**Hand-over note: vertical take-off survey drone**

I visited a specialist builder of small unmanned aircraft that sells through dealers to land surveyors and quarries. Their users map large sites, but have no runway and often only a patch of rough grass. They want an electric fixed-wing survey drone that takes off and lands vertically. Volume is 1,000 a year.

What they need:

- **Flight:** two hours of cruise at about 19 m/s, on 330 W. The supply is 44.4 V, to suit the chargers that dealers hold.
- **Payload:** up to 1.5 kg. The usual one is a 600 g mapping camera that looks straight down. Its body is 74 x 100 x 42 mm, with a lens 56 mm across that stands out 44 mm, and a 1/4-20 UNC tripod thread in one side. Users must be able to take it out in the field.
- **Take-off mass:** 12 kg at most, with the full payload.
- **Climb in gusts:** full vertical thrust of at least 1.75 times the weight.
- **Span when rigged:** under 2.7 m.
- **Transport:** it travels in an estate car. No separate part may be longer than 1,250 mm or wider than 550 mm.
- **Rigging:** one person, by hand, without tools. Electrical connections must not depend on the user remembering them.
- **Ground:** grass and gravel. Nothing that turns may touch it on landing.
- **Spares:** dealers replace wings from stock. Any wing must fit any aircraft without fitting work.

The builder has its own moulding shop and assembly benches, but no staff for composite lay-up. Skilled hours are short, so accuracy has to come from jigs and tools and not from hand fitting.

---

Positions are in mm: x out from the centre line, y forward of the wing's leading edge, z up from the landing pads.

## What the flight asks for

**1. Size for 12 kg.** The weight is then 118 N.
- Hover needs 29 N from each of four rotors.
- The wing area is 0.72 m², counted through the body. At 19 m/s the lift coefficient is 2 x 118 / (1.225 x 19² x 0.72) = 0.74, which leaves room before the stall.
- The structure is sized for full rotor thrust, a 2 g pull-up and a 3 g landing. The landing puts 354 N on two pads of 24 x 368 mm, or 0.02 MPa; the foam above them bears over 0.1 MPa.

**2. Separate drives for lift and cruise.** Hover takes about 34 A x 44.4 V = 1.5 kW, against 330 W in cruise.
- A tail-sitter would stand a 2.4 m wing upright in the wind on grass.
- Tilting rotors would save motors, but add loaded pivots and actuators.
- I choose four fixed lift rotors and one nose propeller. The price is 1.1 kg of lift drives, idle in cruise.

## Getting a 2.43 m aircraft into a car

**3. Split the wing beside the body.** A one-piece wing breaks the 1,250 mm limit. Each panel parts at x = 129 and is about 1,095 mm long with its latch pin. Carbon joiners run right through the body, so wing bending bypasses the foam.
- In a 2 g pull-up each side lifts 118 N at about 0.58 m, or 53 N m at the joint.
- The main joiner is 19.9 mm across with a 1 mm wall (section modulus 267 mm³). It sees 200 MPa even if the rear one carries nothing.
- The 12 x 1 mm outer spar sees a little more: 60 N x 0.31 m / 88 mm³ = 210 MPa. The tubes must be ordered with their fibres mostly lengthwise, to bear twice that.
- Full rotor thrust gives less: 2 x 57 N x 0.371 m = 42 N m.

**4. Fold the rotor arms.** The rotors stand 883 mm apart fore and aft, too wide for the car. Removable arms would add four loose joints with cables. The arms instead fold outward along the wing, and the panel is then about 460 mm wide.

**5. A fold that thrust keeps shut.** A rotor's 57 N acts 315 mm from the front fold, which makes 18 N m.
- The faces bear on their top edge, 14 mm above the catch. The pull is 57 x 315 / 14 = 1,280 N, shared by catch and pivot.
- The hook lies 3 degrees past centre, so the load closes it.
- Its neck is 4.65 x 4 mm. With half of that pull, 640 N, acting 3.9 mm off its middle, it sees about 210 MPa, and more if the faces touch nearer the catch. The hook is therefore hardened stainless steel.
- The arm is a 22 x 1 mm carbon tube. Across its screw holes the stress is about 57 x 299 / 269 = 63 MPa.

## Drives and controls

**6. Lift drives.** Each is a 170 rpm/V outrunner with a 20 inch propeller. It gives 0.056 N m per amp, so the 25 A limit allows 1.4 N m, against 1.4 x 29 / 57 = 0.7 in hover. The propeller is fixed directly to the bell, and two ball bearings carry the shaft. A screw through a jig-drilled hole keys each mount to its arm, so the rotor stays upright.

**7. Cruise drive.** A 19 x 10 inch propeller at 6,000 rpm has a pitch speed of 100 x 0.254 = 25 m/s, above the 19 m/s needed. It takes 1.5 N m, or 24 A at 0.064 N m per amp; the limit is 26 A.

**8. Park the nose propeller.** Its radius is 241 mm and its axis lies 95 mm above the ground, so an upright blade would reach 146 mm below the pads. Legs that long would add drag and bulk. A shaft encoder lets the controller park the blades level, and two drive pins fix them to the shaft's angle.

**9. Servos.** An aileron has about 0.026 m² and a 65 mm chord. Full air pressure over all of it makes 221 x 0.026 x 0.032 = 0.18 N m. The servo is rated at 0.3 N m, and the aileron's linkage multiplies that by at least 1.2 at both ends of travel.

## Foam outside, tubes and plywood inside

**10. Steam-moulded bead foam for the skins.** Laid-up shells need staff that the builder lacks. Beads of about 30 g/l give a finished surface from the tool. Foam cannot take point loads, so:
- carbon tubes carry bending;
- a box of 3 mm laser-cut plywood holds payload, packs and wing sleeves;
- injection-moulded nylon ribs and frames form the joints.

**11. Accuracy from one jig.** Sleeves and spars are bonded on the same pair of mandrels. In the ribs, saddles and side plates, the rear tubes' seats are 1 mm longer fore and aft, so the jig sets the pitch and these parts do not. This is what lets wings interchange.

**12. Packs forward, payload near the balance point.** Two 22 Ah packs lie ahead of the wing's spars, and the camera hangs at y = -125, so changing the payload hardly moves the balance. With packs of 1.9 kg each, the aircraft balances a third of the chord back, at y = -105. At 2.3 kg each they move that point forward by 0.8 x (71 + 105) / 10.8 = 13 mm, to y = -92, close to the rotors' middle at -94.5. Much lighter packs would leave the aircraft tail-heavy. The camera stands on four silicone dampers on the belly hatch and comes out with it, after two thumb screws; its trigger lead is then unplugged by hand.

## Connections nobody has to remember

**13. Plugs in the ribs.** Power and signals meet as a wing or the tail slides home. The sockets at the wing roots and the tail joint float 0.4 mm. At the tail, 11 mm pegs enter before the contacts. Each lift drive has its own 25 A fuse and pair of 40 A contacts. Cables run through the folds' hollow centres, with rubber bushes where they bend.

## Making

- **Foam:** two-part moulds with draft; slides core the spar bores in the tail surfaces.
- **Nylon:** ribs and frames injection-moulded; glass-filled for saddles and motor mounts.
- **Plywood:** tabs and slots locate the plates of the box, so it squares itself.
- **Folds:** sliced from two aluminium extrusions, which give the outline; milling adds the fitted faces, bores and slots.
- **Catches:** laser-cut, hardened, then ground from the eye.
- **Bought:** tubes cut to length, motors, controllers, propellers, servos, packs, avionics, connectors and screws.

## Assembly and service

1. Glue the plywood frame and fit the avionics.
2. Bond frame and nose into the right shell, lay the tail cable, and close with the left shell.
3. Bond sleeves, root ribs and tail frame. Slide the distribution board in through the battery opening.
4. Build the tail cone with fin and loom.
5. Bond spars and saddles into each wing; add boom, arms, aileron and cables; close the covers.
6. Rig, fit payload and packs, test, unplug the packs, and fit the propellers last.

For service, the board comes out through the battery opening. A taped cover under each wing reaches the boom's plugs.

## Check against the brief

- **Two hours of cruise:** met, if cruise keeps to 330 W. It takes 660 Wh, and two minutes of hover take another 50. Two 16 Ah packs would hold just that, 2 x 16 x 22.2 = 710 Wh; with a fifth held back, cruise would last about 1.6 hours. The packs are therefore of 22 Ah: 2 x 22 x 22.2 x 0.8 = 780 Wh, a tenth above the need, or 2.2 hours of cruise. Once age has taken a tenth of their charge they fall just short, so they must be replaced before that. With ordinary cells they would weigh 1.4 kg more than the 16 Ah ones and break the mass limit, so they have high-energy cells, weigh at most 2.3 kg each and still give 90 A. In 65 x 190 x 76 mm that asks for 212 Wh/kg and 520 Wh/l, which such cells reach.
- **19 m/s on 330 W:** to be tested.
- **44.4 V:** met, by two packs of 22.2 V in series. Whether the dealers' chargers take such a pair has to be asked of the buyer.
- **Payload:** met. The four dampers are rated at 20 N each, or 80 N, against 3 x 15 = 45 N in the 3 g landing. The floor window, 88 x 140 mm less two screw lands, limits other payloads, although the bay behind it is larger.
- **Mass:** estimated at 10.8 kg with the camera and 11.7 kg with 1.5 kg; to be weighed. That leaves about 0.3 kg for the changes that this list still asks for, whose mass has to be worked out. This depends on the light beads, and denser foam would soon spend the margin.
- **Thrust:** 4 x 57 = 228 N, or 1.9 times the weight at 12 kg, against 1.75. The 57 N isn't shown yet, and must be measured on nearly empty packs too. Even then it lasts for seconds only: four motors at their limits draw about 90 A. If the main fuse blows, the aircraft drops; 70 A would be too small, so it is a 100 A fuse. At 90 A the packs' leads, of 8.4 mm² copper, warm by about 0.6 degrees a second. The board's copper must bear that current too, which is to be measured on the first board.
- **Span:** met, 2,430 mm.
- **Transport:** met. The longest part is the body, at about 1,100 mm with its spinner; the widest is the nose propeller, at 482 mm.
- **Rigging without tools:** met, with push buttons that free the wings at 10 N, thumb screws and catches.
- **Connections that need no remembering:** met at the wings and tail; missed at the camera, whose trigger lead is plugged in by hand, as the packs are. The camera needs a plug that mates as its hatch closes; its place, its guide and its lead's way past the dampers have to be worked out. Without both packs nothing runs.
- **Ground contact:** missed if the parking fails, as a blade then strikes the ground; the lift blades turn about 180 mm above it. The nose propeller must therefore get sprung folding blades, and the pads enough height to clear them folded at any angle; that height has to be worked out, and costs some drag.
- **Interchangeable wings:** to be tested on the first jig.
- **1,000 a year:** not shown. It means four aircraft, or twelve bondings on mandrels, each working day. How many jigs that takes, and how they are kept alike, has to be worked out.
- **Tight places, still open:** the nose propeller's disc passes the front rotors at 20 mm, and the rear blades pass about 23 mm above the folds' pivots. Both gaps must be measured under full load before flight. If a blade comes close, the nose propeller must shrink or the rear motors stand higher. The packs' plugs are the only isolator. They lie close behind the nose propeller, so an isolator worked from the tail, behind the rear rotors, must cut the supply. A bad contact at the tail joint must not open it in flight. The switch, its place and its cables have to be worked out.

The model below doesn't yet have the camera's plug, the folding blades with their higher pads, or the isolator; all of them must be in it before release.

design.py (build123d, millimetres) builds the pieces and their assembly, and ends with product, the parts list, where each made piece names the folder of its shop programs. Its other words: bodies: what moves as one, the first standing still; joins: how the copies of a body hold; joints: a tree, each at 0 in the pose drawn; stops: copies that meet at the end of a range; loops: pins that close a linkage; springs: their two ends; order: each copy with the way it comes from, and how far; show: about six seconds of the product at work; carries: the load of its use; yearly: how many are made in a year; spec: the ratings, loads, sizes and flows of such a product; drives: what moves each axis; tools: tool points with their payload; balances: it walks, flies, swims or balances; harnesses: wires and cables with their ends, holds and runs, cut to length. Part 1 of 4:

FILE: design.py
"""Electric 4+1 quadplane for survey work. The fuselage's frame has x along the right wing, y forward from its leading edge, z up from the landing pads."""
import math
from bisect import bisect
from collections import namedtuple
from functools import cache
from itertools import accumulate

from build123d import *


# ---------------------------------------------------------------- fuselage
# Rows: y, half width, belly, widest line, top, fullness above, fullness below (2 is an ellipse)
HULL = [(318, 32, 63, 95, 127, 2, 2), (300, 45, 51, 94, 140, 2.2, 2.2), (262, 62, 37, 92, 158, 2.4, 2.7), (200, 80, 25, 90, 175, 2.5, 3.3),
        (130, 91, 18, 90, 186, 2.6, 3.9), (30, 96, 16, 95, 193, 2.6, 4.5), (-110, 97, 16, 98, 196, 2.5, 4.8), (-230, 96, 16, 98, 192, 2.5, 4.8),
        (-320, 94, 18, 98, 186, 2.5, 4.8), (-400, 86, 26, 99, 180, 2.4, 4.3), (-540, 69, 42, 101, 168, 2.4, 3.8), (-710, 49, 59, 104, 154, 2.6, 3.6),
        (-850, 41, 72, 104, 147, 2.5, 2.9), (-1000, 25, 86, 103, 137, 2.3, 2.3), (-1045, 19, 91, 102, 122, 2.1, 2.1),
        (-1062, 12, 95, 102, 112, 2, 2), (-1067, 5, 98, 102, 106, 2, 2)]
NOSE_Y, TAIL_Y, HULL_WALL, FOAM_DRAFT, GAP = HULL[0][0], HULL[-1][0], 13, 1.5, 0.3
THIN_WALL, THIN_PANELS = 5, [(76, 232, 50, 200), (-24, 64, 50, 140), (-316, -52, 68, 126), (-185, -108, 154, 200), (-324, -215, 154, 200), (-445, -336, 114, 200),
                             (-608, -336, 0, 89), (-608, -457, 114, 150), (-698, -632, 0, 89), (-698, -632, 107, 200)]  # y from, y to, z from, z to
VENTS, VENT_HALF = [[(285, 30), (262, 30), (232, 62), (255, 62)], [(-375, 15), (-415, 15), (-390, 45), (-350, 45)]], 12  # cooling air, in and out of the belly
FAIRING_BAYS = [[(-108, 146), (-108, 174), (-184, 165), (-184, 146)], [(-214, 144), (-214, 160), (-270, 148), (-270, 142)]]  # y, z
JOINT_Y, JOINT_BAND, JOINT_Z = -717, 8, 104  # the black ring where the tail cone comes off
JOINT_LUG_X, JOINT_LUG, JOINT_PEGS = 54, 4.5, (-24, 24)
GUIDE_PEG, GUIDE_LENGTH, GUIDE_HOLE = 4.1, 11, 4.2  # the pegs of the tail's joints enter well ahead of the contacts
HULL_PEGS = [(230, 37), (0, 22.5), (-320, 24.5), (-620, 56.5), (-620, 155)]  # y, z on the seam
CONE_PEGS = [(-850, 77.5), (-1000, 110)]
CONE_ROOM = [(-712, 40, 69, 102, 138, 2.6, 3.2), (-736, 40, 70, 102, 121, 2.8, 3.2), (-850, 34, 83, 102, 120, 2.8, 3), (-965, 21, 90, 102, 116, 2.4, 2.4)]
BATTERY_HATCH = [(268, 205), (252, 130), (52, 130), (26, 205)]  # y, z of its seam, seen from the side
TOP_HATCH_FRONT, TOP_HATCH_REAR, TOP_HATCH_HALF = -27, -470, 41
TONGUES = {"battery": Location((0, 257, 146), (-21, 0, 0)), "top": Location((0, -471, 162), (5, 0, 0))}
TONGUE = (16, 30)
HATCH_LATCHES = {"battery": Location((0, 40, 181.3), (0, 0, 180)), "top": Location((0, -30, 181.3))}  # the bolt points along +y
HATCH_LATCH, BOLT_REACH, BOLT_TRAVEL = (10, 26, 16), 17, 10
MAST, SATELLITE_AERIAL, AERIAL_PLATE = (0, 5, 183), (0, -539, 157), (30, 44)  # undersides of their plates
MAST_PROFILE = [(5.5, 0), (5.5, 44), (4.5, 47), (4.2, 120), (2.2, 190), (1.2, 192)]  # radius, height
SATELLITE_PROFILE = [(5.5, 0), (5.5, 7.5), (13.5, 7.5), (13.5, 12), (12.5, 57), (10, 60)]
STIFFENER, STIFFENER_TUBE = [(78, -345, 98), (37, -690, 98)], (6, 347)
PIPS = [(-331, 156), (-438, 150), (-418, 124)]  # y, z of the three studs behind the wing
PAD_X, PAD_Y, PAD_HEIGHT = (50, 74), (-308, 60), 21

# ---------------------------------------------------------------- frame and bays, all
PLY, TAB_PLAY = 3, 0.2
BAY_HALF, BAY_FRONT, BAY_FLOOR = 80, -43, 36  # payload bay of 280 x 160 x 110
BAY_REAR, BAY_TOP = BAY_FRONT - 280, BAY_FLOOR + 110
SIDE_LOW, SIDE_TAB, DECK_REAR, DECK_FRONT, DECK_TABS = 60, (85, 120), -235, -3, [(-175, -115), (-66, -46)]
FLOOR_HALF, TAB_HALF = 68, 20
DECK_WINDOWS = [(-17, 17, -72, -12), (38, 72, -74, -42), (-72, -38, -74, -42), (51, 73, -184, -103), (-68, 68, -228, -212)]  # x from, x to, y from, y to
SHELF_WINDOWS = [(46, 66, -392, -336), (-66, -46, -420, -336), (-30, 20, -523, -508)]
TRAY_Z, TRAY_HALF, TRAY_FRONT, TRAY_TIP, STRAPS_Y = 44, 68, 168, 228, (50, 120)  # room for packs of up to 205 x 92 x 65
TRAY_BEARERS = [(-10, 20), (78, 102), (140, 164)]  # y from, y to
SHELF_Z, SHELF_REAR, SHELF_TIES = 104, -530, [(52, -405), (42, -515)]
PACK, PACK_Y, STRAP = (65, 190, 76), 71, 20  # here packs of 2.3 kg balance the aircraft at 29% of the chord
PACK_STOP, PACK_STOP_Y, STOP_TAB = (100, 8), PACK_Y + PACK[1] / 2 + 1.5, 26
PACK_BUFFER = (110, PACK_Y - PACK[1] / 2 - BAY_FRONT - PLY, 10)  # behind the packs; it comes out for longer ones
CAMERA_Y = -125  # the payload hangs close to the centre of mass, so that its weight hardly shifts the balance
BELLY_PORT, FLOOR_WINDOW, CAMERA_SCREWS_Y, NUT_LAND = (96, 160), (88, 140), 68, (28, 26)
CAMERA, LENS, LENS_COLLAR, CAMERA_HATCH_DEPTH, CAMERA_SWAY = (74, 100, 42), 56, 62, 16, 3
DAMPER, DAMPER_POST = (15, 20), 10  # diameter and height; height of the spacer under it
BRACKET_SHEET, BRACKET_WIDTH, BRACKET_LIP, BRACKET_EAR, BRACKET_HOLES = 1.5, 100, 12, 7, [(x, y) for x in (-27, 27) for y in (-58, 58)]
BRACKET_Z = DAMPER_POST + DAMPER[1]  # above the camera hatch
CAMERA_Z = BAY_FLOOR - PLY + BRACKET_Z + BRACKET_SHEET
# The board's screws and blade fuses lie under the top hatch; it comes out forward, through the battery hatch
BOARD, BOARD_CORNER, BOARD_AT, BOARD_HOLES = (92, 80, 1.6), 3, (0, -35, 153), [(x, y) for x in (-26, 26) for y in (-35, 7)]
PIGTAILS, PIGTAIL_HOLE = [(x, 35.5) for x in (-20, -6, 6, 20)], 4.4  # where the packs' leads are soldered in
BOARD_SOCKETS = {"J1": "GND MID", "J2": "LINK VBAT", "J3": "GND VLIFT1", "J4": "GND VLIFT3", "J5": "GND VCRUISE",  # nets, from pin 1 on
                 "J6": "LIFT1 GND LIFT2 GND SERVO1 VSERVO1 GND VPITOT SCL SDA GND", "J7": "LIFT3 GND LIFT4 GND SERVO3 VSERVO3 GND", "J8": "THROTTLE GND",
                 "J9": "+5V +5V CURRENT VOLTAGE GND GND", "J10": "LIFT3 LIFT4 SERVO3 THROTTLE GND SCL SDA GND LIFT1 LIFT2 SERVO1 SERVO2 SERVO4 SERVO5",
                 "J11": "SERVO2 VSERVO2 GND SERVO4 VSERVO4 GND SERVO5 VSERVO5 GND", "J12": "+6V GND GND VFUSED", "J13": "GND VLIFT2", "J14": "GND VLIFT4"}
DECK_Z, SHELF_TOP = BAY_TOP + PLY, SHELF_Z + PLY
# Bought electronics: middle of the underside, and size
AUTOPILOT, SATELLITE_RECEIVER = ((0, -368, SHELF_TOP + 3), (84, 44, 14)), ((0, -482, SHELF_TOP), (40, 40, 11))
RC_RECEIVER = ((-34, -450, SHELF_TOP), (18, 30, 9))
SAFETY_SWITCH, SWITCH_D, SWITCH_LENGTH = (-620, 116), 12, 16  # y, z in the right wall, where it is reached from behind with the hatches shut
RADIO, SERVO_REGULATOR = ((-46, -146, DECK_Z), (26, 44, 10)), ((33, -163, DECK_Z), (24, 44, 12))
LIFT_CONTROLLER, CRUISE_CONTROLLER, CRUISE_CONTROLLER_AT = (40, 30, 9), (34, 54, 14), (0, 201, TRAY_Z + PLY)

# ---------------------------------------------------------------- cruise drive
THRUST_Z, FIREWALL_Y, FIREWALL_D, FIREWALL_SHEET, FIREWALL_BOLTS, NOSE_FRAME_D = 95, 291, 68, 2, 58, 80
CRUISE_ANGLE, CRUISE_HUB, DRIVE_PINS_X = 85, 13, 9
ENCODER, ENCODER_EARS, ENCODER_MAGNET, SHAFT_END = (20, 7), 1, (6, 2.5), -1.3  # on the motor's axis, behind the firewall
Motor = namedtuple("Motor", "bell height stator stack shaft bearing bolts screw lead")
CRUISE_MOTOR = Motor(50, 45, 41, 25, 6, 15, 30, 4, 18)  # four M4 on a circle of 30
LIFT_MOTOR = Motor(53, 29, 46, 15, 6, 13, 25, 3, 17)  # four M3 on a circle of 25
# Blade rows: radius, chord, angle, thickness
CRUISE_BLADE = [(8, 16, 10, 7), (35, 21, 38, 8), (80, 35, 30, 5), (130, 36, 21, 4), (190, 26, 15, 3), (241, 10, 12, 1)]
LIFT_BLADE = [(9, 13, 0, 4), (28, 23, 16, 5), (55, 43, 20, 4), (90, 49, 16, 3.5), (150, 42, 10, 3), (210, 29, 7, 2), (254, 12, 6, 1)]

# ---------------------------------------------------------------- flying surfaces, each in its own frame with the chords on z = 0
# Rows: x, leading edge, trailing edge, share of the full thickness. Sections: thickness, camber
WING_AT, TAILPLANE_AT, FIN_AT = Location((0, 0, 151.5), (3, 0, 0)), Location((0, 0, 102)), Location((0, 0, 0), (0, -90, 0))
Surface = namedtuple("Surface", "rows tip section")
WING = Surface([(140, 0, -315, 1), (500, 0, -315, 1), (1060, -4, -278, 1)],
               [(1100, -6, -275, 1), (1135, -16, -273, 0.98), (1165, -34, -270, 0.93), (1190, -60, -268, 0.82), (1207, -95, -266, 0.6), (1215, -135, -262, 0.25)], (0.13, 0.04))
TAILPLANE = Surface([(65, -847, -1062, 1), (340, -886, -1062, 1)],
                    [(355, -889, -1062, 0.97), (367, -896, -1062, 0.85), (375, -906, -1061, 0.62), (379, -922, -1058, 0.25)], (0.105, 0))
FIN = Surface([(126, -739, -1010, 1), (388, -801, -988, 1)],
              [(400, -806, -987, 0.96), (410, -819, -986, 0.82), (417, -844, -985, 0.62), (423, -895, -981, 0.4)], (0.095, 0))
TRAILING_EDGE = 3  # blunt, so that the beads fill it
Spar = namedtuple("Spar", "y z d start end")
MAIN_SPAR, OUTER_SPAR, REAR_SPAR = Spar(-88, 15.5, 22, 131, 561), Spar(-88, 15.5, 12, 510, 1030), Spar(-198, 15.5, 12, 131, 531)
TAIL_SPAR, FIN_SPAR, TUBE_WALL = Spar(-907, 0, 10, 59, 319), Spar(-833, 0, 8, 78, 378), 1
SPAR_FLOAT = 1  # the rear tubes' seats are so much longer fore and aft, so that the bonding jig alone sets the tubes' pitch
PITOT_X = 900  # outboard of the folded arm's motor
PITOT, PITOT_BOSS, PROBE, STATIC_HOLES = (PITOT_X, -10, -4), (7, 9), (4, 100), 80  # the static holes stand clear of the wing's pressure field
COVER_TOP, UPPER_SKIN, LOWER_SKIN = 2, 4, 4  # the covers under the wing reach up to COVER_TOP
COVERS = {"inner": [(135, -268), (478, -268), (478, -15), (135, -15)],
          "outer": [(522, -262), (670, -262), (670, -204), (803, -204), (803, -124), (875, -124), (875, -202), (1160, -202), (1160, -48), (1100, -18),
                    *((PITOT_X + x, y) for x, y in ((12, -17), (12, -25), (-12, -25), (-12, -17))), (522, -15)]}
CABLE_BAY, OUTER_BAY_REAR = (-70, -20), -76.5  # y from, y to; beyond the main spar it reaches further aft
OUTER_BAY = [(562, CABLE_BAY[0]), (574, OUTER_BAY_REAR), (1036, OUTER_BAY_REAR), (1046, -72), (1152, -72), (1152, -51), (1097, -23),
             *((PITOT_X + x, y) for x, y in ((24, -22), (16, -31), (-16, -31), (-24, -22)))]
LIGHT_BAYS = {"inner": [(x0, x1, y0, y1) for x0, x1 in ((146, 307), (313, 472)) for y0, y1 in ((-186, -105), (-262, -210))],  # x from, x to, y from, y to
              "outer": [(528, 664, -186, -105), (540, 664, -256, -192), (670, 797, -198, -100), (803, 875, -118, -100), (881, 1037, -196, -100), (1043, 1153, -196, -78)]}
PLUG_WINDOW, PLUG_COVER_Z, PLUG_COVER_SHEET, PLUG_COVER_LAP, PLUGS_X = (316, 462, -66, -25), -9.2, 1, 4, 385  # under the boom's plugs
TIE_MOUNT, TIE_MOUNT_AT = (13, 13, 4), (450, -69.8, 12)  # on the cable bay's rear wall

# Root ribs: mating plane, widths inboard and outboard, latch pin (y, z), connector (y, z)
Root = namedtuple("Root", "surface x inboard outboard spars latch plug")
WING_ROOT = Root(WING, 129, 11, 11, (MAIN_SPAR, REAR_SPAR), (-235, 10.5), (-50, 9))
TAIL_ROOT = Root(TAILPLANE, 57, 11, 8, (TAIL_SPAR,), (-887, 0), (-943, 0))
RIB_WEB, RIB_RIM, SET_SCREW_X, RIB_BLISTER = 2, 1.8, 135.5, (30, 8.8)  # half axes of the tail ribs' swelling at the hinge line
LATCH_PIN, LATCH_NECK, LATCH_TRAVEL, BUTTON, BUTTON_BODY = 5, 3, 1.5, 5, (10, -3.8, 6)
TAIL_PEG, GLUE_PLAY = (-1011, 0), 0.2  # the peg fixes the tailplane's incidence; play of bonded round seats
Spring = namedtuple("Spring", "d wire coils fitted free")
LATCH_SPRING = Spring(3.6, 0.5, 4.5, 5.6, 7.1)  # 6 N at rest, 10 N where the pin comes free
COMBO, COMBO_SCREWS, SMALL_PLUG = (33, 12, 9.5), 41, (10, 5, 6)  # blind-mate connectors
COMBO_HEADS, COMBO_SEAT, COMBO_FLOAT, FLOAT_BUSH = 2.1, 4.2, 0.4, 3.2  # depths of the screws' heads and of the flange's seat; the socket floats on two bushes

# Control surfaces: ends of the hinge line, x of the horn, x of the hinges, side of the hinge slots,
# depth of the servo's axis and of the horn's eye under the hinge line, height and tilt of the horn's plate
Control = namedtuple("Control", "surface inner outer horn hinges slots drop eye plate tilt")
AILERON = Control(WING, (682, -228, 16), (1082, -222, 12), 855, (726, 830, 934, 1038), 1, 12.5, 27, -2.1, 12)
ELEVATOR = Control(TAILPLANE, (66.5, -1011, 0), (317, -1011, 0), 120, (85, 190, 295), -1, 3.5, 21, -4.3, -5)
RUDDER = Control(FIN, (156, -945, 0), (383, -938, 0), 229, (180, 275, 355), -1, 3.5, 21, 4.7, 5)
CONTROLS = {"wing": AILERON, "tailplane": ELEVATOR, "fin": RUDDER}
HINGE_GAP, END_GAP, THROW, HINGE_LEG, HINGE_WIDTH = 1.5, 1.5, 25, 14, 4
SERVO, SERVO_Y, SERVO_X, SERVO_ARM, EYE_Y = (28.5, 13, 27), 75, -7, 19, -15.5
SERVO_COVER, COVER_CORNER, COVER_SHEET, ARM_SLOT, PUSHROD = (-41, 9, 43, 92), 4, 1.5, (22, 5), 76
HORN_PLATE, HORN_PLATE_Y, HORN_BLADE, BALL_WIDTH, LINK_LENGTH = (32, 22), -23, 3, 4, 14

# ---------------------------------------------------------------- booms and lift drives
BOOM_X, BOOM_Z, BOOM, ARM_D = 500, 136, 25, 22
FRONT_ROTOR_Y, REAR_ROTOR_Y, FRONT_FOLD_Y, REAR_FOLD_Y = 347, -536, 32, -336
BOOM_NOTCH_Y = -262  # the boom shows through the wing from here aft
SADDLE_Y, SADDLE_CHEEK, SADDLE_BOLTS, BOLT_SLEEVE, BOOM_ENTRY_Y = (-212, -73), 2.5, [(-110, -6), (-180, -6)], 6, -46
FOLD_HEIGHT, FOLD_BLOCK, SPIGOT, PIVOT_X, KNUCKLE, FOLD_SIDE, FOLD_BORE = 28, 14, 24, 16, 4.4, -20, 16
SOCKET_FLOOR, SOCKET_BLOCK, SOCKET_END, TONGUE_HEIGHT, FOLD_PLAY, PIVOT_PIN, DOWEL = 8, 21, 36, 13, 0.1, 4, 26
CATCH_PIVOT, CATCH_PIN, CATCH_EYE, CATCH_SHEET, CATCH_SPRING_Y, CATCH_SLOT_X = (-16, 8), (-16.8, -7), 3.05, 4, 15.5, -12.4
CATCH_SLOT, CATCH_HOOK_Y, ARM_SEAT, DOWEL_PRESS = CATCH_SHEET + 0.4, CATCH_PIN[1] - 1.58, ARM_D + 0.1, 0.02
CATCH_REACH, CATCH_HEEL, CATCH_BACK, CATCH_GUARD = 3, 0.4, -23, -23.5  # of the hook past its pin's middle; gap under the heel; x of its back and of the cheeks
CATCH_SPRING, SPRING_WELL = Spring(6, 0.8, 3.5, 7.6, 9.6), 6.4  # 15 N at rest
PIVOT_BUSH, FRICTION_WASHER, DISC_SPRINGS, PIVOT_SHOULDER, PIVOT_PLAY = (6, 8), 0.5, 1.65, 30, 0.03  # 840 N on the washers hold a folded arm with 1.4 N m
FOLD_GROMMET, GROMMET_SEAT = (19, 2, 13, 7), (20, 1.75)  # flange, its thickness, bore, length; the two flanges squeeze each other and keep the hook loaded
FACE_STOCK, FACE_RELIEF = 0.4, 0.1  # milled off the extruded hinge faces; the socket's lies lower on the pivot's side, so that the faces meet well away from the pivot
TONGUE_NOSE, FORK_ROOM = 4.2, 0.2  # the tongue's radius, which clears the fork as extruded; room over the upper washer, which the bush takes up
BOOM_WINDOW, ARM_HOLE = (19, 36), 3.1
BOOM_SCREW_Y, ARM_SCREW_Y, SOCKET_D, LUG_ROOM = -26, 16, 26, (8.3, 4.6, 3.2)  # room for the base's lugs: x, depth, corner radius
CUP_D, CUP_LOW, CUP_TOP, CUP_WALL, CUP_SOCKET, CUP_STOP = 59, -14, 14.5, 2.5, 72, 31
CLAMP_SCREWS, CLAMP_EARS, LID_SCREWS_X, LID_SHEET = [(-66, -17), (-55, -17)], 13, 24, 1.5
CUP_NECK, CLAMP_BAND = ARM_D + 4.4, (6, 0.7)  # a raised band runs round the neck at each clamp screw: width, height
MOUNT_KEY_Y, MOUNT_KEY_Z = -38, -18  # the screw that keys the mount to its arm
LIFT_HUB, PROP_SCREWS_X = 6, 6  # bore 4, two M3 screws 12 apart


# ================================================================ shapes that the pieces share
def between(rows, count):
    """Rows at even steps, on curves that pass through the given ones without overshoot."""
    steps = [math.hypot(b[0] - a[0], max(abs(v - u) for u, v in zip(a[1:], b[1:]))) for a, b in zip(rows, rows[1:])]
    rates = [[(v - u) / h for u, v in zip(a, b)] for a, b, h in zip(rows, rows[1:], steps)]
    slopes = [rates[0], *([2 * p * q / (p + q) if p * q > 0 else 0 for p, q in zip(a, b)] for a, b in zip(rates, rates[1:])), rates[-1]]
    out = []
    for i in range(count):
        s, k = i * sum(steps) / (count - 1), 0
        while k < len(steps) - 1 and s > steps[k]:
            s, k = s - steps[k], k + 1
        t, h = s / steps[k], steps[k]
        out.append([(1 + 2 * t) * (1 - t) ** 2 * a + t * (1 - t) ** 2 * h * p + t * t * (3 - 2 * t) * b + t * t * (t - 1) * h * q
                    for a, b, p, q in zip(rows[k], rows[k + 1], slopes[k], slopes[k + 1])])
    return out


def row_at(rows, place):
    """The row at that place, on the straight line between its neighbours."""
    rows = sorted(rows)
    k = min(max(bisect([r[0] for r in rows], place), 1), len(rows) - 1)
    a, b = rows[k - 1], rows[k]
    return [u + (v - u) * (place - a[0]) / (b[0] - a[0]) for u, v in zip(a, b)]


HULL_LINES = between(HULL, 600)


def hull_row(y, wall=0):
    y, half, low, mid, top, above, below = row_at(HULL_LINES, y)
    return y, half - wall, low + wall, mid, top - wall, above, below


def hull_x(y, z, wall=0):
    """Half the fuselage's width at that station and height."""
    _, half, low, mid, top, above, below = hull_row(y, wall)
    n, rise = (above, (z - mid) / (top - mid)) if z > mid else (below, (z - mid) / (low - mid))
    return half * (1 - rise ** n) ** (1 / n)


def hoop(y, half, low, mid, top, above, below):
    """A closed section of the fuselage."""
    fine, points = [], []
    for k in range(241):
        c, s = -math.cos(k * math.pi / 120), -math.sin(k * math.pi / 120)
        n, high = (above, top - mid) if s > 0 else (below, mid - low)
        r = (abs(c) ** n + abs(s) ** n) ** (-1 / n)
        fine.append((half * r * c, y, mid + high * r * s))
    for quarter in range(4):
        arc = fine[60 * quarter:60 * quarter + 61]
        run = [0, *accumulate(math.dist(a, b) for a, b in zip(arc, arc[1:]))]
        points += [Vector(row_at([(s, *p) for s, p in zip(run, arc)], run[-1] * k / 6)[1:]) for k in range(6)]
    return Wire([Edge.make_spline(points, periodic=True, parameters=list(range(25)))])


@cache
def hull(front, rear, wall=0, count=26):
    """The fuselage between two stations, as a solid; with wall, the room inside it."""
    rows = [hull_row(y, wall) for y in (front, *(r[0] for r in HULL_LINES if rear + 1 < r[0] < front - 1), rear)]
    return Solid.make_loft([hoop(*r) for r in between(rows, count)])


def foil_point(u, nose, tail, thick, camber, edge=TRAILING_EDGE):
    """(y, z) on a NACA four-digit section; u runs from -1, under the trailing edge, round the nose to 1."""
    f, chord = u * u, nose - tail
    half = 5 * thick * (0.2969 * abs(u) - 0.126 * f - 0.3516 * f ** 2 + 0.2843 * f ** 3 - 0.1036 * f ** 4)
    mean = camber * (1 - ((f - 0.4) / (0.4 if f < 0.4 else 0.6)) ** 2)
    return nose - f * chord, mean * chord + math.copysign(half * chord + edge / 2 * f, u)


def closed_spline(points):
    points = [Vector(p) for p in points]
    return Wire([Edge.make_spline(points, parameters=list(range(len(points)))), Edge.make_line(points[-1], points[0])])


def foil(x, *section, grow=0, reach=1):
    """A section's outline at x, grown all round; under 1, reach stops it short of the trailing edge."""
    points = []
    for k in range(-12, 13):
        u = reach * k / 12
        a, p, b = (Vector(x, *foil_point(u + step, *section)) for step in (-0.001, 0, 0.001))
        points.append(p + (b - a).normalized().cross(Vector(1, 0, 0)) * grow)
    return closed_spline(points)


@cache
def skin(name):
    """The whole outside of the wing, tailplane or fin."""
    rows, tip, (thick, camber) = CONTROLS[name].surface
    outline = lambda x, nose, tail, share: foil(x, nose, tail, thick * share, camber * share)
    return Solid.make_loft([outline(*r) for r in rows], True).fuse(Solid.make_loft([outline(*r) for r in (rows[-1], *tip)])).solid()


def skin_z(surface, x, y, side=1):
    _, nose, tail, _ = row_at(surface.rows, x)
    return foil_point(side * math.sqrt((nose - y) / (nose - tail)), nose, tail, *surface.section)[1]


def corners(u0, u1, v0, v1):
    return [(u0, v0), (u1, v0), (u1, v1), (u0, v1)]


def centred(u, v, width, height):
    return corners(u - width / 2, u + width / 2, v - height / 2, v + height / 2)


def both_halves(points):
    """An outline from its right half."""
    return points + [(-u, v) for u, v in reversed(points) if u]


def outline_of(points, radius=0, grow=0):
    """A polygon with round corners, its sides moved outward by grow."""
    points = [Vector(p) for p in points]
    turn = math.copysign(1, sum(a.cross(b).Z for a, b in zip(points, points[1:] + points[:1])))
    normals = [(b - a).normalized().cross(Vector(0, 0, turn)) for a, b in zip(points, points[1:] + points[:1])]
    face = Face(Wire.make_polygon([p + (m + n) * (grow / (1 + m.dot(n))) for p, m, n in zip(points, normals[-1:] + normals, normals)]))
    return face.fillet_2d(radius, face.vertices()) if radius else face


def drafted(points, floor, mouth, plane=Plane.XY, radius=0, draft=FOAM_DRAFT, grow=0):
    """A prism that has this outline at floor and widens toward mouth, both measured from the plane."""
    ends = (floor, grow), (mouth, grow + abs(mouth - floor) * math.tan(math.radians(draft)))
    return Solid.make_loft([plane.offset(level) * outline_of(points, radius, more).outer_wire() for level, more in ends], True)


def cone(centre, d, floor, mouth, plane=Plane.YZ, draft=FOAM_DRAFT):
    """A round pin or hole, d across at floor, that widens toward mouth."""
    base = Plane(plane.from_local_coords((*centre, floor)), z_dir=plane.z_dir * (mouth - floor), x_dir=plane.x_dir + plane.y_dir * 0.6)
    depth = abs(mouth - floor)
    return Solid.make_cone(d / 2, d / 2 + depth * math.tan(math.radians(draft)), depth, base) if draft else Solid.make_cylinder(d / 2, depth, base)


def spar_seat(centre, d, floor, mouth, draft, longer=0):
    """A seat along x for a bonded tube, which may be longer fore and aft."""
    if not longer:
        return cone(centre, d, floor, mouth, draft=draft)
    ends = (floor, d), (mouth, d + 2 * abs(mouth - floor) * math.tan(math.radians(draft)))
    line = Wire([Edge.make_line((centre[0] - longer / 2, centre[1]), (centre[0] + longer / 2, centre[1]))])
    return Solid.make_loft([Plane.YZ.offset(level) * line.offset_2d(across / 2) for level, across in ends], True)


def spar_float(spar):
    return SPAR_FLOAT * (spar is REAR_SPAR)


def block(x0, x1, y0, y1, z0, z1):
    return Solid.make_box(x1 - x0, y1 - y0, z1 - z0, Plane((x0, y0, z0)))


def left_hand(shape):
    with BuildPart() as left:
        mirror(shape, Plane.YZ)
    return left.part


def spot(place, *point):
    """A point of a placed piece, in the product's frame."""
    return [round(v, 3) for v in (place * Pos(*point)).position]


def way(place, *direction):
    return [round(v, 5) for v in (place * Pos(*direction)).position - place.position]


def spar_centre(spar):
    """(y, z) of a wing spar in the fuselage's frame."""
    return tuple(spot(WING_AT, 0, spar.y, spar.z)[1:])


# ================================================================ fuselage shells and hatches
@cache
def wing_fairing():
    """Sweeps from the root rib into the fuselage's side, and ends just under its skin."""
    face_x, (_, nose, tail, _) = WING_ROOT.x - WING_ROOT.inboard, WING.rows[0]
    rails = []
    for k in range(-12, 13):
        rib = Vector(spot(WING_AT, face_x, *foil_point(k / 12, nose, tail, *WING.section)))
        land = Vector(spot(WING_AT, 0, *foil_point(k / 12, nose + 26, tail - 55, 0.146, 0.022, 8)))
        rails.append((rib, Vector(hull_x(rib.Y, rib.Z), rib.Y, rib.Z), Vector(hull_x(land.Y, land.Z, 2.5), land.Y, land.Z)))
    rings = [closed_spline([a * (1 - t) ** 2 + b * (2 * t * (1 - t)) + c * t * t for a, b, c in rails]) for t in (0, 0.25, 0.5, 0.75, 1)]
    buried = closed_spline([(10, c.Y, c.Z) for _, _, c in rails])
    solid = Solid(Shell([Face(rings[0]), *Shell.make_loft(rings).faces(), *Shell.make_loft([rings[-1], buried], True).faces(), Face(buried)]))
    return solid.fix()


def battery_hatch_cut(grow=0):
    return drafted(BATTERY_HATCH, 105, -5, Plane.YZ, 10, grow=grow)


def top_hatch_cut(grow=0):
    half = [(0, TOP_HATCH_FRONT), (TOP_HATCH_HALF, TOP_HATCH_FRONT - 3), (TOP_HATCH_HALF - 9, TOP_HATCH_REAR + 3), (0, TOP_HATCH_REAR)]
    return drafted(both_halves(half), 152, 202, radius=14, draft=12, grow=grow)


def side_pocket(points, depth, radius=0, grow=0):
    """A recess in a fuselage half, moulded from the seam; points are (y, z)."""
    return drafted(points, depth, -5, Plane.YZ, radius, grow=grow)


def tongue_seat(hatch):
    return TONGUES[hatch] * drafted(centred(0, 0, *TONGUE), 0, -10, grow=GAP, draft=5)


def side_plate_outline():
    top = BAY_TOP + PLY
    return [(BAY_FRONT + 12, SIDE_LOW), (BAY_FRONT + 12, top), (DECK_REAR, top), (BAY_REAR - PLY, 130), (BAY_REAR - PLY, SIDE_LOW)]


def shelf_outline():
    return both_halves([(TAB_HALF, BAY_REAR), (TAB_HALF, BAY_REAR - PLY), (BAY_HALF + PLY, BAY_REAR - PLY), (60, SHELF_REAR)])


def wall_groove(front, rear, low, high):
    """A level groove in the inside wall; its floor runs straight from front to rear, each (x, y)."""
    along = (Vector(front) - Vector(rear)).normalized()
    plane = Plane((*rear, 0), x_dir=along, z_dir=along.cross(Vector(0, 0, 1)))
    return drafted(corners(0, math.dist(front, rear), low, high), 0, -14, plane, draft=9)


def over_the_bearers(room):
    """That room, less the ribs across the belly on which the battery tray lies"""
    return room.cut(*(drafted(corners(*span, 0, TRAY_Z), -6, 100, Plane.YZ, draft=0.6, grow=-0.78) for span in TRAY_BEARERS)).solid()


def thinned(window):
    """The wall is thinned from inside, within that window"""
    return (hull(FIREWALL_Y - 8, JOINT_Y - 2, THIN_WALL) & window).solid()


@cache
def fuselage_pockets():
    """Seats of the frame, trays, spars and nose frame"""
    plug_y, plug_z = spot(WING_AT, 0, *WING_ROOT.plug)[1:]
    nose = Plane((0, FIREWALL_Y, THRUST_Z), x_dir=(-1, 0, 0), z_dir=(0, 1, 0))
    (fx, fy, fz), (rx, ry, _) = STIFFENER
    pockets = [side_pocket(corners(BAY_REAR - PLY, BAY_FRONT + PLY, BAY_FLOOR, BAY_TOP - 2), BAY_HALF + 0.2, grow=GAP),
               side_pocket(corners(BAY_REAR - PLY, BAY_FRONT + PLY, BAY_FLOOR - PLY, BAY_TOP), FLOOR_HALF, grow=0.05),
               side_pocket(side_plate_outline(), BAY_HALF + PLY, grow=1),
               over_the_bearers(side_pocket([(BAY_FRONT - 5, TRAY_Z - 2), (TRAY_FRONT, TRAY_Z - 2), (TRAY_FRONT, 141), (40, 160), (BAY_FRONT - 5, 160)], TRAY_HALF + GAP, grow=GAP)),
               side_pocket(corners(TRAY_FRONT - 10, TRAY_TIP + 1, TRAY_Z, 80), 26),
               side_pocket(centred(plug_y, plug_z, 42, 20), 122, 4),
               cone((0, 0), CRUISE_MOTOR.bell + 6, 0, 35, nose, 0), cone((0, 0), FIREWALL_D + 1, -16, 5, nose, 0),
               cone((0, 0), NOSE_FRAME_D + 0.1, -FIREWALL_SHEET - PLY, -FIREWALL_SHEET, nose, 0),
               wall_groove((fx + 3.15, fy + 1), (rx + 2.9, ry - 1), fz - 2.6, fz + 2.6),
               wall_groove((BAY_HALF + PLY, BAY_REAR - PLY), (60, SHELF_REAR), SHELF_Z, SHELF_Z + PLY),
               side_pocket(corners(CAMERA_Y - BELLY_PORT[1] / 2, CAMERA_Y + BELLY_PORT[1] / 2, 8, 40), BELLY_PORT[0] / 2 + 0.5, grow=0.5),
               tongue_seat("battery"), tongue_seat("top"), *(side_pocket(vent, VENT_HALF) for vent in VENTS),
               *(thinned(side_pocket(corners(*panel), 100)) for panel in THIN_PANELS), *(side_pocket(bay, 112, 2) for bay in FAIRING_BAYS)]
    for spar in WING_ROOT.spars:
        (y, z), ear = spar_centre(spar), spar.d / 2 + 3.5
        pockets += [cone((y, z), spar.d + 0.1, 122, 70, draft=1), side_pocket(corners(y - ear, y + ear, 125, z + ear), BAY_HALF + PLY + 0.2, ear - 0.5)]
    for x, y, z in (MAST, SATELLITE_AERIAL):
        pockets += [side_pocket(corners(y - AERIAL_PLATE[1] / 2, y + AERIAL_PLATE[1] / 2, z - 12, z + PLY), AERIAL_PLATE[0] / 2),
                    cone((x, y), 12, z, z + 18, Plane.XY, 0)]
    return pockets + [side_pocket(corners(-30, 45, 170, MAST[2] + 0.3), 3)]  # room for the hatches' bolts


def pad_seat():
    return drafted(corners(*PAD_Y, 0, PAD_HEIGHT), PAD_X[0], 100, Plane.YZ)


def fuselage_skin():
    return hull(NOSE_Y, JOINT_Y + JOINT_BAND)


def fuselage_room():
    return hull(FIREWALL_Y - 8, JOINT_Y - 2, HULL_WALL)


def fuselage_hollows():
    return [over_the_bearers(fuselage_room()), battery_hatch_cut(), top_hatch_cut(), *fuselage_pockets()]


@cache
def fuselage_outside():
    with BuildPart() as half:
        add(fuselage_skin())
        add(joint_band(RIB_RIM + 0.1, RIB_WEB, JOINT_BAND + 4))  # spigot for the tail joint's frame
        add(wing_fairing())
        add([cone(at, 5, hull_x(*at) + 3, hull_x(*at) - 5, draft=5) for at in PIPS])
        split(bisect_by=Plane.YZ)
        add(pad_seat(), mode=Mode.SUBTRACT)
    return half.part


@cache
def fuselage_half():
    with BuildPart() as half:
        add(fuselage_outside())
        for hollow in fuselage_hollows():
            add(hollow, mode=Mode.SUBTRACT)
    return half.part


def seam_pegs(places, play=0):
    return [cone(at, 5 + play, -5 - play, 1, draft=4) for at in places]


def switch_hole():
    return cone(SAFETY_SWITCH, SWITCH_D, hull_x(*SAFETY_SWITCH) + 3, hull_x(*SAFETY_SWITCH) - SWITCH_LENGTH - 3, draft=0.6)


def make_fuselage_right():
    with BuildPart() as shell:
        add(fuselage_half())
        add(switch_hole(), mode=Mode.SUBTRACT)
        add(seam_pegs(HULL_PEGS))
    return shell.part


def make_fuselage_left():
    with BuildPart() as shell:
        mirror(fuselage_half(), Plane.YZ)
        add(seam_pegs(HULL_PEGS, GAP), mode=Mode.SUBTRACT)
    return shell.part


def latch_seat(hatch):
    """Window for the latch's case, and a groove from below for its bolt."""
    width, length, _ = HATCH_LATCH
    return [HATCH_LATCHES[hatch] * s for s in (drafted(corners(-width / 2, width / 2, -length, 0), 16, -8, draft=1, grow=-0.05), drafted(corners(-2, 2, -2, 16), 2, -8))]


def battery_hatch_blank():
    cut = battery_hatch_cut(-0.04).split(Plane.YZ)
    return cut.fuse(cut.mirror(Plane.YZ))


def battery_hatch_hollows():
    return [fuselage_room(), thinned(drafted(corners(-100, 100, *THIN_PANELS[0][:2]), 200, 110)), drafted(corners(-TRAY_HALF, TRAY_HALF, 30, TRAY_FRONT), 142, 120),
            tongue_seat("battery"), *latch_seat("battery")]


def top_hatch_blank():
    return top_hatch_cut(-0.04)


def top_hatch_hollows():
    panel = both_halves([(TOP_HATCH_HALF - 3, TOP_HATCH_FRONT - 38), (TOP_HATCH_HALF - 12, TOP_HATCH_REAR + 24)])
    return [fuselage_room(), thinned(drafted(panel, 200, 150)), tongue_seat("top"), *latch_seat("top")]


def hatch(blank, hollows):
    with BuildPart() as lid:
        add(fuselage_skin())
        add(blank, mode=Mode.INTERSECT)
        for hollow in hollows:
            add(hollow, mode=Mode.SUBTRACT)
    return lid.part


def make_battery_hatch():
    return hatch(battery_hatch_blank(), battery_hatch_hollows())


def make_top_hatch():
    return hatch(top_hatch_blank(), top_hatch_hollows())


def make_landing_pad():
    """EVA skid; its top leans with the draft of its seat. It lies about its own middle."""
    width, length = PAD_X[1] - PAD_X[0], PAD_Y[1] - PAD_Y[0]
    with BuildPart() as pad:
        with BuildSketch(Plane.XY.offset(PAD_HEIGHT + 1)):
            RectangleRounded(width, length, 10)
        extrude(amount=-PAD_HEIGHT - 1, taper=5)
        fillet(pad.edges().group_by(Axis.Z)[0], 4)
        split(bisect_by=pad_top(), keep=Keep.BOTTOM)
    return pad.part


def pad_top():
    return Plane(Location(((PAD_X[0] - PAD_X[1]) / 2, 0, PAD_HEIGHT), (0, -FOAM_DRAFT, 0)))


# ================================================================ tail cone
def joint_band(wall, start, end):
    """The outline of the tail joint less wall, between two distances ahead of it; it widens away from the joint."""
    return Solid.make_loft([hoop(JOINT_Y + d, *hull_row(JOINT_Y + 4, wall - abs(d) * 0.03)[1:]) for d in (start, end)], True)


def fin_socket():
    (x0, *root), (x1, *top) = FIN.rows[0], row_at(FIN.rows, 170)
    return FIN_AT * Solid.make_loft([foil(x0, *root[:2], *FIN.section, grow=0.1), foil(x1, *top[:2], *FIN.section, grow=0.1)], True)


def rudder_lead_y():
    return RUDDER.inner[1] + SERVO_Y - 7


@cache
def tail_cone_pockets():
    """Seats of the tailplane's sleeve and the fin's spar, and ways for the servo leads"""
    z, face = TAILPLANE_AT.position.Z, TAIL_ROOT.x - TAIL_ROOT.inboard
    return [cone((TAIL_SPAR.y, z), TAIL_SPAR.d + 0.05, face + 2, 5, draft=1), side_pocket(centred(TAIL_ROOT.plug[0], z, 14, 10), face + 2, 2),
            cone((0, FIN_SPAR.y), FIN_SPAR.d + 0.1, FIN_SPAR.start, 135, Plane.XY, 0), side_pocket(centred(rudder_lead_y(), 120, 10, 20), 9)]


def tail_cone_hollows():
    return [Solid.make_loft([hoop(*row) for row in CONE_ROOM], True), fin_socket(), *tail_cone_pockets()]


@cache
def tail_cone_outside():
    _, nose, tail, _ = TAILPLANE.rows[0]
    stub = [(TAIL_ROOT.x - TAIL_ROOT.inboard, 0), (28, 1.2), (3, 4)]  # x, and how far the tailplane's section has swollen there
    with BuildPart() as half:
        add(hull(JOINT_Y - JOINT_BAND, TAIL_Y, count=30))
        add(joint_band(RIB_RIM + 0.1, -RIB_WEB, -JOINT_BAND - 4))
        add(TAILPLANE_AT * Solid.make_loft([foil(x, nose + 4 * swell, tail + 0.7 * swell, *TAILPLANE.section, grow=swell) for x, swell in stub]))
        split(bisect_by=Plane.YZ)
    return half.part


@cache
def tail_cone_half():
    with BuildPart() as half:
        add(tail_cone_outside())
        for hollow in tail_cone_hollows():
            add(hollow, mode=Mode.SUBTRACT)
    return half.part


def make_tail_cone_right():
    with BuildPart() as shell:
        add(tail_cone_half())
        add(seam_pegs(CONE_PEGS))
    return shell.part


def make_tail_cone_left():
    with BuildPart() as shell:
        mirror(tail_cone_half(), Plane.YZ)
        add(seam_pegs(CONE_PEGS, GAP), mode=Mode.SUBTRACT)
    return shell.part


# ================================================================ wings, tailplane, fin and their control surfaces
def hinge_frame(control, x=None):
    """On the hinge line, at the horn or at x: x along the hinge, y forward, the servo's side at -z."""
    along = (Vector(control.outer) - Vector(control.inner)).normalized()
    up = Vector(0, 0, 1) - along * along.Z
    return Plane(row_at([control.inner, control.outer], control.horn if x is None else x), x_dir=along, z_dir=up).location


def control_length(control):
    return math.dist(control.inner, control.outer)


def control_notch(control):
    """The notch in the fixed surface that the control surface swings in; it opens toward the hinge slots' side."""
    start = -END_GAP - 10 * (control is ELEVATOR)
    low = 20 if control is AILERON else 9
    outline = corners(start, control_length(control) + END_GAP, -100, HINGE_GAP)
    return hinge_frame(control, control.inner[0]) * drafted(outline, -low * control.slots, 12 * control.slots, draft=1, grow=-0.1)


def hinge_slots(control):
    slot = drafted(centred(0, 0, HINGE_WIDTH, 2 * HINGE_LEG + 1), -control.slots * HINGE_WIDTH / 2, control.slots * 11)
    return [hinge_frame(control, x) * slot for x in control.hinges]


def servo_pockets(control):
    """Cover, case, ears, arm and lead of a servo that lies on its side"""
    length, width, height = SERVO
    top, seat, mouth = width / 2 - control.drop, -width / 2 - control.drop, -control.drop - 16
    front = SERVO_Y + 7
    reach, half = {"aileron": (-70, 4.5), "elevator": (-60, 6), "rudder": (-110, 4.5)}[control_name(control)]
    pockets = [drafted(corners(*SERVO_COVER), seat, mouth, radius=COVER_CORNER, grow=GAP),
               drafted(corners(SERVO_X - height, SERVO_X, front - length, front), top, mouth, grow=0.1),
               drafted(corners(SERVO_X - 7.5, SERVO_X - 0.5, front - length - 6.5, front + 6.5), top, mouth),
               drafted(corners(SERVO_X - 1, 4, SERVO_Y - 13, SERVO_Y + 13), top, mouth),
               drafted(corners(reach, SERVO_X - height + 1, SERVO_Y - 7 - half, SERVO_Y - 7 + half), top - 0.5, mouth)]
    return [hinge_frame(control) * p for p in pockets]


def control_name(control):
    return "aileron" if control is AILERON else "elevator" if control is ELEVATOR else "rudder"


def spar_channel(spar, start, end, wider=0.05):
    """A groove from below whose round roof carries the spar."""
    r = spar.d / 2 + wider
    foot = r + (spar.z + 15) * math.tan(math.radians(FOAM_DRAFT))
    with BuildPart() as channel:
        with BuildSketch(Plane.YZ.offset(start)):
            with BuildLine():
                ThreePointArc((spar.y - r, spar.z), (spar.y, spar.z + r), (spar.y + r, spar.z))
                Polyline((spar.y + r, spar.z), (spar.y + foot, -15), (spar.y - foot, -15), (spar.y - r, spar.z))
            make_face()
        extrude(amount=end - start)
    return channel.part.solid()


def cable_bay(start):
    """Its outline, from that x out to the tip."""
    return [(start, CABLE_BAY[0]), *OUTER_BAY, (start, CABLE_BAY[1])]


def wing_bay(outline):
    """A hollow from below, up to the upper skin."""
    return (drafted(outline, 35, -4, radius=4, grow=-0.8) & Pos(0, 0, -UPPER_SKIN) * skin("wing")).solid()


@cache
def wing_pockets():
    """All that is moulded into the wing from below"""
    boom = WING_AT.inverse() * Pos(BOOM_X, 0, BOOM_Z)
    saddle = BOOM / 2 + SADDLE_CHEEK + 0.1
    pockets = [drafted(outline, COVER_TOP, -15) for outline in COVERS.values()] + [wing_bay(cable_bay(COVERS["inner"][0][0]))]
    pockets += [wing_bay(corners(*bay)) for bays in LIGHT_BAYS.values() for bay in bays]
    pockets += [spar_channel(s, s.start, s.end + 3) for s in (MAIN_SPAR, OUTER_SPAR, REAR_SPAR)]
    pockets += [spar_channel(s, BOOM_X - saddle, BOOM_X + saddle, 2.8) for s in WING_ROOT.spars]
    pockets += [boom * drafted(corners(-BOOM / 2, BOOM / 2, -330, 15), BOOM / 2, -30, grow=0.1),
                boom * drafted(corners(-saddle, saddle, *SADDLE_Y), BOOM / 2 + 3, -30, grow=0.5),
                boom * drafted(corners(-BOOM / 2, BOOM / 2, -330, BOOM_NOTCH_Y), 22, -30, grow=0.5),
                drafted(corners(BOOM_X - 36, BOOM_X, MAIN_SPAR.y, -60), 18, -15),  # room for the slack of the folds' cables
                drafted(corners(715, 727, -112, -60), 10, -15)]  # the servo lead crosses under the outer spar
    return pockets + servo_pockets(AILERON)


def pitot_pockets():
    (x, y, z), r = PITOT, PITOT_BOSS[0] / 2
    return [drafted(corners(x - 7, x + 7, y - 14, y), z + 11, -15), drafted(corners(x - r, x + r, y - 1, 5), z + r, -15), drafted(corners(x - 7, x + 7, -40, y - 13), z + 13, -15)]


@cache
def fixed_surface(name):
    control = CONTROLS[name]
    with BuildPart() as panel:
        add(skin(name))
        for pocket in (control_notch(control), *hinge_slots(control), *(wing_pockets() if name == "wing" else servo_pockets(control))):
            add(pocket, mode=Mode.SUBTRACT)
    return panel.part


def make_wing_right():
    with BuildPart() as wing:
        add(fixed_surface("wing"))
        for pocket in pitot_pockets():
            add(pocket, mode=Mode.SUBTRACT)
    return wing.part


def make_wing_left():
    return left_hand(fixed_surface("wing"))


@cache
def cover_pockets(which):
    """The bays go on into the cover, down to the lower skin."""
    bays = LIGHT_BAYS[which]
    cables = corners(bays[0][0], bays[-1][1], *CABLE_BAY) if which == "inner" else cable_bay(bays[0][0])
    return [(drafted(bay, -15, 6, radius=4, grow=-0.4) & Pos(0, 0, LOWER_SKIN) * skin("wing")).solid() for bay in (cables, *(corners(*bay) for bay in bays))]


@cache
def wing_cover(which):
    with BuildPart() as cover:
        add(skin("wing"))
        add(drafted(COVERS[which], -15, COVER_TOP, grow=-0.6), mode=Mode.INTERSECT)
        add(cover_pockets(which), mode=Mode.SUBTRACT)
        if which == "inner":  # a framed window, with a rebate for the plug cover
            add(drafted(corners(*PLUG_WINDOW), PLUG_COVER_Z + LOWER_SKIN, PLUG_COVER_Z + 1, radius=COVER_CORNER, grow=PLUG_COVER_LAP + 3))
            add(drafted(corners(*PLUG_WINDOW), -4, -15, radius=COVER_CORNER), mode=Mode.SUBTRACT)
            add(drafted(corners(*PLUG_WINDOW), PLUG_COVER_Z, -15, radius=COVER_CORNER, grow=PLUG_COVER_LAP + GAP), mode=Mode.SUBTRACT)
    return cover.part


def make_plug_cover():
    with BuildPart() as cover:
        with BuildSketch():
            add(outline_of(corners(*PLUG_WINDOW), COVER_CORNER, PLUG_COVER_LAP))
        extrude(amount=PLUG_COVER_SHEET)
    return cover.part


def make_inner_cover_right():
    return wing_cover("inner")


def make_inner_cover_left():
    return left_hand(wing_cover("inner"))


def make_outer_cover_right():
    return wing_cover("outer")


def make_outer_cover_left():
    return left_hand(wing_cover("outer"))


def spar_bore(spar):
    """Cored from the root; the spar is bonded into it"""
    return cone((spar.y, spar.z), spar.d + GLUE_PLAY / 2, spar.end, spar.start - 60, draft=0.05)


@cache
def make_tailplane_right():
    with BuildPart() as tailplane:
        add(fixed_surface("tailplane"))
        add(spar_bore(TAIL_SPAR), mode=Mode.SUBTRACT)
    return tailplane.part


def make_tailplane_left():
    return left_hand(make_tailplane_right())


def make_fin():
    with BuildPart() as fin:
        add(fixed_surface("fin"))
        add(spar_bore(FIN_SPAR), mode=Mode.SUBTRACT)
    return fin.part


def horn_plate_frame(control):
    return Location((0, HORN_PLATE_Y, control.plate), (control.tilt, 0, 0))


def horn_seat(control):
    """The recess for the horn's plate and, where the plate lies on the far side, the slot for its blade."""
    side = math.copysign(1, control.tilt)
    seat = [horn_plate_frame(control) * drafted(centred(0, 0, *HORN_PLATE), -0.8 * side, 4 * side, grow=GAP, draft=15)]
    if side > 0:
        seat.append(drafted(corners(-HORN_BLADE / 2, HORN_BLADE / 2, -31, -12.2), -20, 8, draft=1))
    return [hinge_frame(control) * s for s in seat]

@cache
def control_blank(name):
    """The part of the skin behind the hinge line, bevelled for its throw."""
    control = CONTROLS[name]
    bevel = 25 * math.tan(math.radians(THROW + 2))
    with BuildPart() as flap:
        with BuildSketch(Plane(hinge_frame(control, control.inner[0]) * Plane.YZ.location)):
            add(outline_of([(-HINGE_GAP, -1), (-HINGE_GAP, 1), (-HINGE_GAP - bevel, 25), (-110, 25), (-110, -25), (-HINGE_GAP - bevel, -25)]))
        extrude(amount=control_length(control))
        add(skin(name), mode=Mode.INTERSECT)
    return flap.part


@cache
def control_surface(name):
    with BuildPart() as flap:
        add(control_blank(name))
        for pocket in (*hinge_slots(CONTROLS[name]), *horn_seat(CONTROLS[name])):
            add(pocket, mode=Mode.SUBTRACT)
    return flap.part


def make_aileron_right():
    return control_surface("wing")


def make_aileron_left():
    return left_hand(control_surface("wing"))


def make_elevator_right():
    return control_surface("tailplane")


def make_elevator_left():
    return left_hand(control_surface("tailplane"))


def make_rudder():
    return control_surface("fin")


# ================================================================ moulded ribs, frames and fittings
def rib_section(root, side, start, end, inset):
    """The root's section less inset, between two distances from the mating plane; it widens away from it."""
    _, nose, tail, _ = root.surface.rows[0]
    reach = math.sqrt(1 - 4 * inset / (nose - tail))
    ends = [(root.x + side * d, 0.2 + 0.02 * d - inset) for d in (start, end)]
    section = Solid.make_loft([foil(x, nose, tail, *root.surface.section, grow=grow, reach=reach) for x, grow in ends], True)
    if root is WING_ROOT:
        return section
    blister = [Wire([Edge.make_ellipse(*(half + grow for half in RIB_BLISTER), Plane((x, ELEVATOR.inner[1], 0), (0, 1, 0), (1, 0, 0)))]) for x, grow in ends]
    return section.fuse(Solid.make_loft(blister, True)).solid()


def rib_width(root, side):
    return root.outboard if side > 0 else root.inboard


def button_way(root):
    """In the inboard rib: the spring's well, the shoulders that stop the button, its guide, and its way out through the rim."""
    (y, z), (width, low, high) = root.latch, BUTTON_BODY
    well, body, stem, stop = LATCH_SPRING.d / 2 + 0.3, width / 2 + 0.2, BUTTON / 2 + 0.2, low - LATCH_TRAVEL - 0.05
    half = [(well, low - LATCH_SPRING.fitted), (well, stop), (body, stop), (body, high), (stem, high), (stem, 16)]
    return drafted([(y + u, z + v) for u, v in both_halves(half)], root.x - RIB_WEB, root.x - root.inboard - 1, Plane.YZ, draft=0.6)


def connector_well(wall=0):
    """The recess that a connector is screwed into from the mating face, which is z = 0; with wall, its outside."""
    outline = centred(0, 0, COMBO_SCREWS + 8, COMBO[1] + 1.4)
    return drafted(outline, -COMBO_SEAT - wall, -0.5 if wall else 1, radius=4 + wall, draft=1, grow=wall)


def connector_seat(place):
    """What the seat of a connector adds to a rib or frame, and what it then takes away."""
    screws = [(x, 0) for x in (-COMBO_SCREWS / 2, COMBO_SCREWS / 2)]
    solids = [connector_well(1.4), *(cone(at, 4.8, -COMBO[2], -COMBO_SEAT - 1, Plane.XY, 0.6) for at in screws)]
    hollows = [connector_well(), drafted(centred(0, 0, *COMBO[:2]), -COMBO_SEAT - 2, 0, draft=0, grow=COMBO_FLOAT + 0.1), *(cone(at, 1.7, -COMBO[2], 0, Plane.XY, 0) for at in screws)]
    return [place * solid for solid in solids], [place * hollow for hollow in hollows]


def rib_connector(side):
    return Plane((WING_ROOT.x, *WING_ROOT.plug), (0, 1, 0), (-side, 0, 0)).location


def frame_connector(side):
    return Plane((0, JOINT_Y, JOINT_Z), (1, 0, 0), (0, -side, 0)).location


@cache
def guide_peg():
    """It stands on z = 0, with a tapered tip."""
    r = GUIDE_PEG / 2
    return turned([(r, -1), (r, 0), (r - 0.1, GUIDE_LENGTH - 2), (r - 0.7, GUIDE_LENGTH)])


@cache
def root_rib(name, side):
    """A tray in the root's outline, with its web on the mating plane. Side 1 is on the panel, -1 on the fuselage. Its inside is"""
    root = WING_ROOT if name == "wing" else TAIL_ROOT
    width, (pin_y, pin_z), (plug_y, plug_z) = rib_width(root, side), root.latch, root.plug
    at = lambda depth: root.x + side * depth
    with BuildPart() as rib:
        add(rib_section(root, side, 0, width, 0))
        add(rib_section(root, side, RIB_WEB, width + 1, RIB_RIM), mode=Mode.SUBTRACT)
        for spar in root.spars:
            centre, longer = (spar.y, spar.z), spar_float(spar)
            add(spar_seat(centre, spar.d + 3.6, at(width), at(1), 0.6, longer))
            add(spar_seat(centre, spar.d + GLUE_PLAY / 2, at(RIB_WEB), at(width + 1), 0.5, longer), mode=Mode.SUBTRACT)
            add(spar_seat(centre, spar.d - 2 * TUBE_WALL + 0.4, at(-1), at(RIB_WEB + 1), 0, longer), mode=Mode.SUBTRACT)
        if side < 0:
            within = rib_section(root, side, 0.5, width + 1, RIB_RIM / 2)
            guide = both_halves([(3.6, -10.8), (3.6, -6.9), (6.7, -6.9), (6.7, 7.5), (4.2, 7.5), (4.2, 15)])
            add(within & drafted([(pin_y + u, pin_z + v) for u, v in guide], at(width), at(1), Plane.YZ, draft=0.6))
            add(button_way(root), mode=Mode.SUBTRACT)
        add(cone(root.latch, LATCH_PIN + (GLUE_PLAY if side > 0 else 0.4), at(-1), at(RIB_WEB + 1), draft=0), mode=Mode.SUBTRACT)
        if root is WING_ROOT:
            solids, hollows = connector_seat(rib_connector(side))
            add(solids)
            add(hollows, mode=Mode.SUBTRACT)
        else:
            add(drafted(centred(plug_y, plug_z, *SMALL_PLUG[:2]), at(-1), at(RIB_WEB + 1), Plane.YZ, draft=0, grow=GLUE_PLAY / 2), mode=Mode.SUBTRACT)
            if side > 0:
                add(Plane((root.x, *TAIL_PEG), z_dir=(-1, 0, 0)) * guide_peg())
            else:
                add(cone(TAIL_PEG, GUIDE_HOLE, at(-1), at(RIB_WEB + 1), draft=0), mode=Mode.SUBTRACT)
    return rib.part


@cache
def make_wing_rib_right():
    with BuildPart() as rib:
        add(root_rib("wing", 1))
        add([cone((SET_SCREW_X, spar.y), 3, spar.z, spar.z + 20, Plane.XY, 0) for spar in WING_ROOT.spars], mode=Mode.SUBTRACT)  # tapped M3
    return rib.part


def make_wing_rib_left():
    return left_hand(make_wing_rib_right())


def make_body_rib_right():
    return root_rib("wing", -1)


def make_body_rib_left():
    return left_hand(root_rib("wing", -1))


def make_tailplane_rib_right():
    return root_rib("tailplane", 1)


def make_tailplane_rib_left():
    return left_hand(root_rib("tailplane", 1))


def make_cone_rib_right():
    return root_rib("tailplane", -1)


def make_cone_rib_left():
    return left_hand(root_rib("tailplane", -1))


def make_latch_button():
    """The lower edge of its eye stands in the pin's groove; pressed down, it lets the pin go. y is up, z along the pin"""
    width, low, high = BUTTON_BODY
    with BuildPart() as button:
        with BuildSketch():
            add(outline_of(both_halves([(width / 2, low), (width / 2, high), (BUTTON / 2, high), (BUTTON / 2, 12.3)])))
        extrude(amount=8.6, taper=0.6)
        with BuildSketch():
            with Locations((0, LATCH_TRAVEL)):
                SlotOverall(LATCH_NECK + 2 * LATCH_TRAVEL, LATCH_PIN + 0.6, rotation=90)
        extrude(amount=1.5, mode=Mode.SUBTRACT)
        for pocket in (corners(1.5 - width / 2, width / 2 - 1.5, low + 1.15, high - 1.4), corners(-1, 1, high, 10.5)):
            add(drafted(pocket, 1.5, 10, draft=0.6), mode=Mode.SUBTRACT)
    return button.part


LATCH_PIN_PROFILE = [(4, -1.5), (4, 0), (LATCH_PIN / 2, 0), (LATCH_PIN / 2, 4), (LATCH_NECK / 2, 4), (LATCH_NECK / 2, 6), (LATCH_PIN / 2, 6), (LATCH_PIN / 2, 6.8), (1, 9.8)]


def turned(profile):
    """A solid of revolution about z, from (radius, z) points."""
    with BuildPart() as piece:
        with BuildSketch(Plane.XZ):
            add(outline_of([(0, profile[0][1]), *profile, (0, profile[-1][1])]))
        revolve(axis=Axis.Z)
    return piece.part


def tube(d, bore, length):
    with BuildPart() as piece:
        with BuildSketch():
            Circle(d / 2)
            Circle(bore / 2, mode=Mode.SUBTRACT)
        extrude(amount=length)
    return piece.part


def coil(spring):
    return tube(spring.d, spring.d - 2 * spring.wire, spring.fitted)


def make_latch_spring():
    return coil(LATCH_SPRING)


def make_catch_spring():
    return coil(CATCH_SPRING)


def make_latch_pin():
    return turned(LATCH_PIN_PROFILE)


BUSH_D, BUSH_LENGTH, BUSH_BORE = MAIN_SPAR.d - 2 * TUBE_WALL - 0.1, 56, OUTER_SPAR.d + 0.1
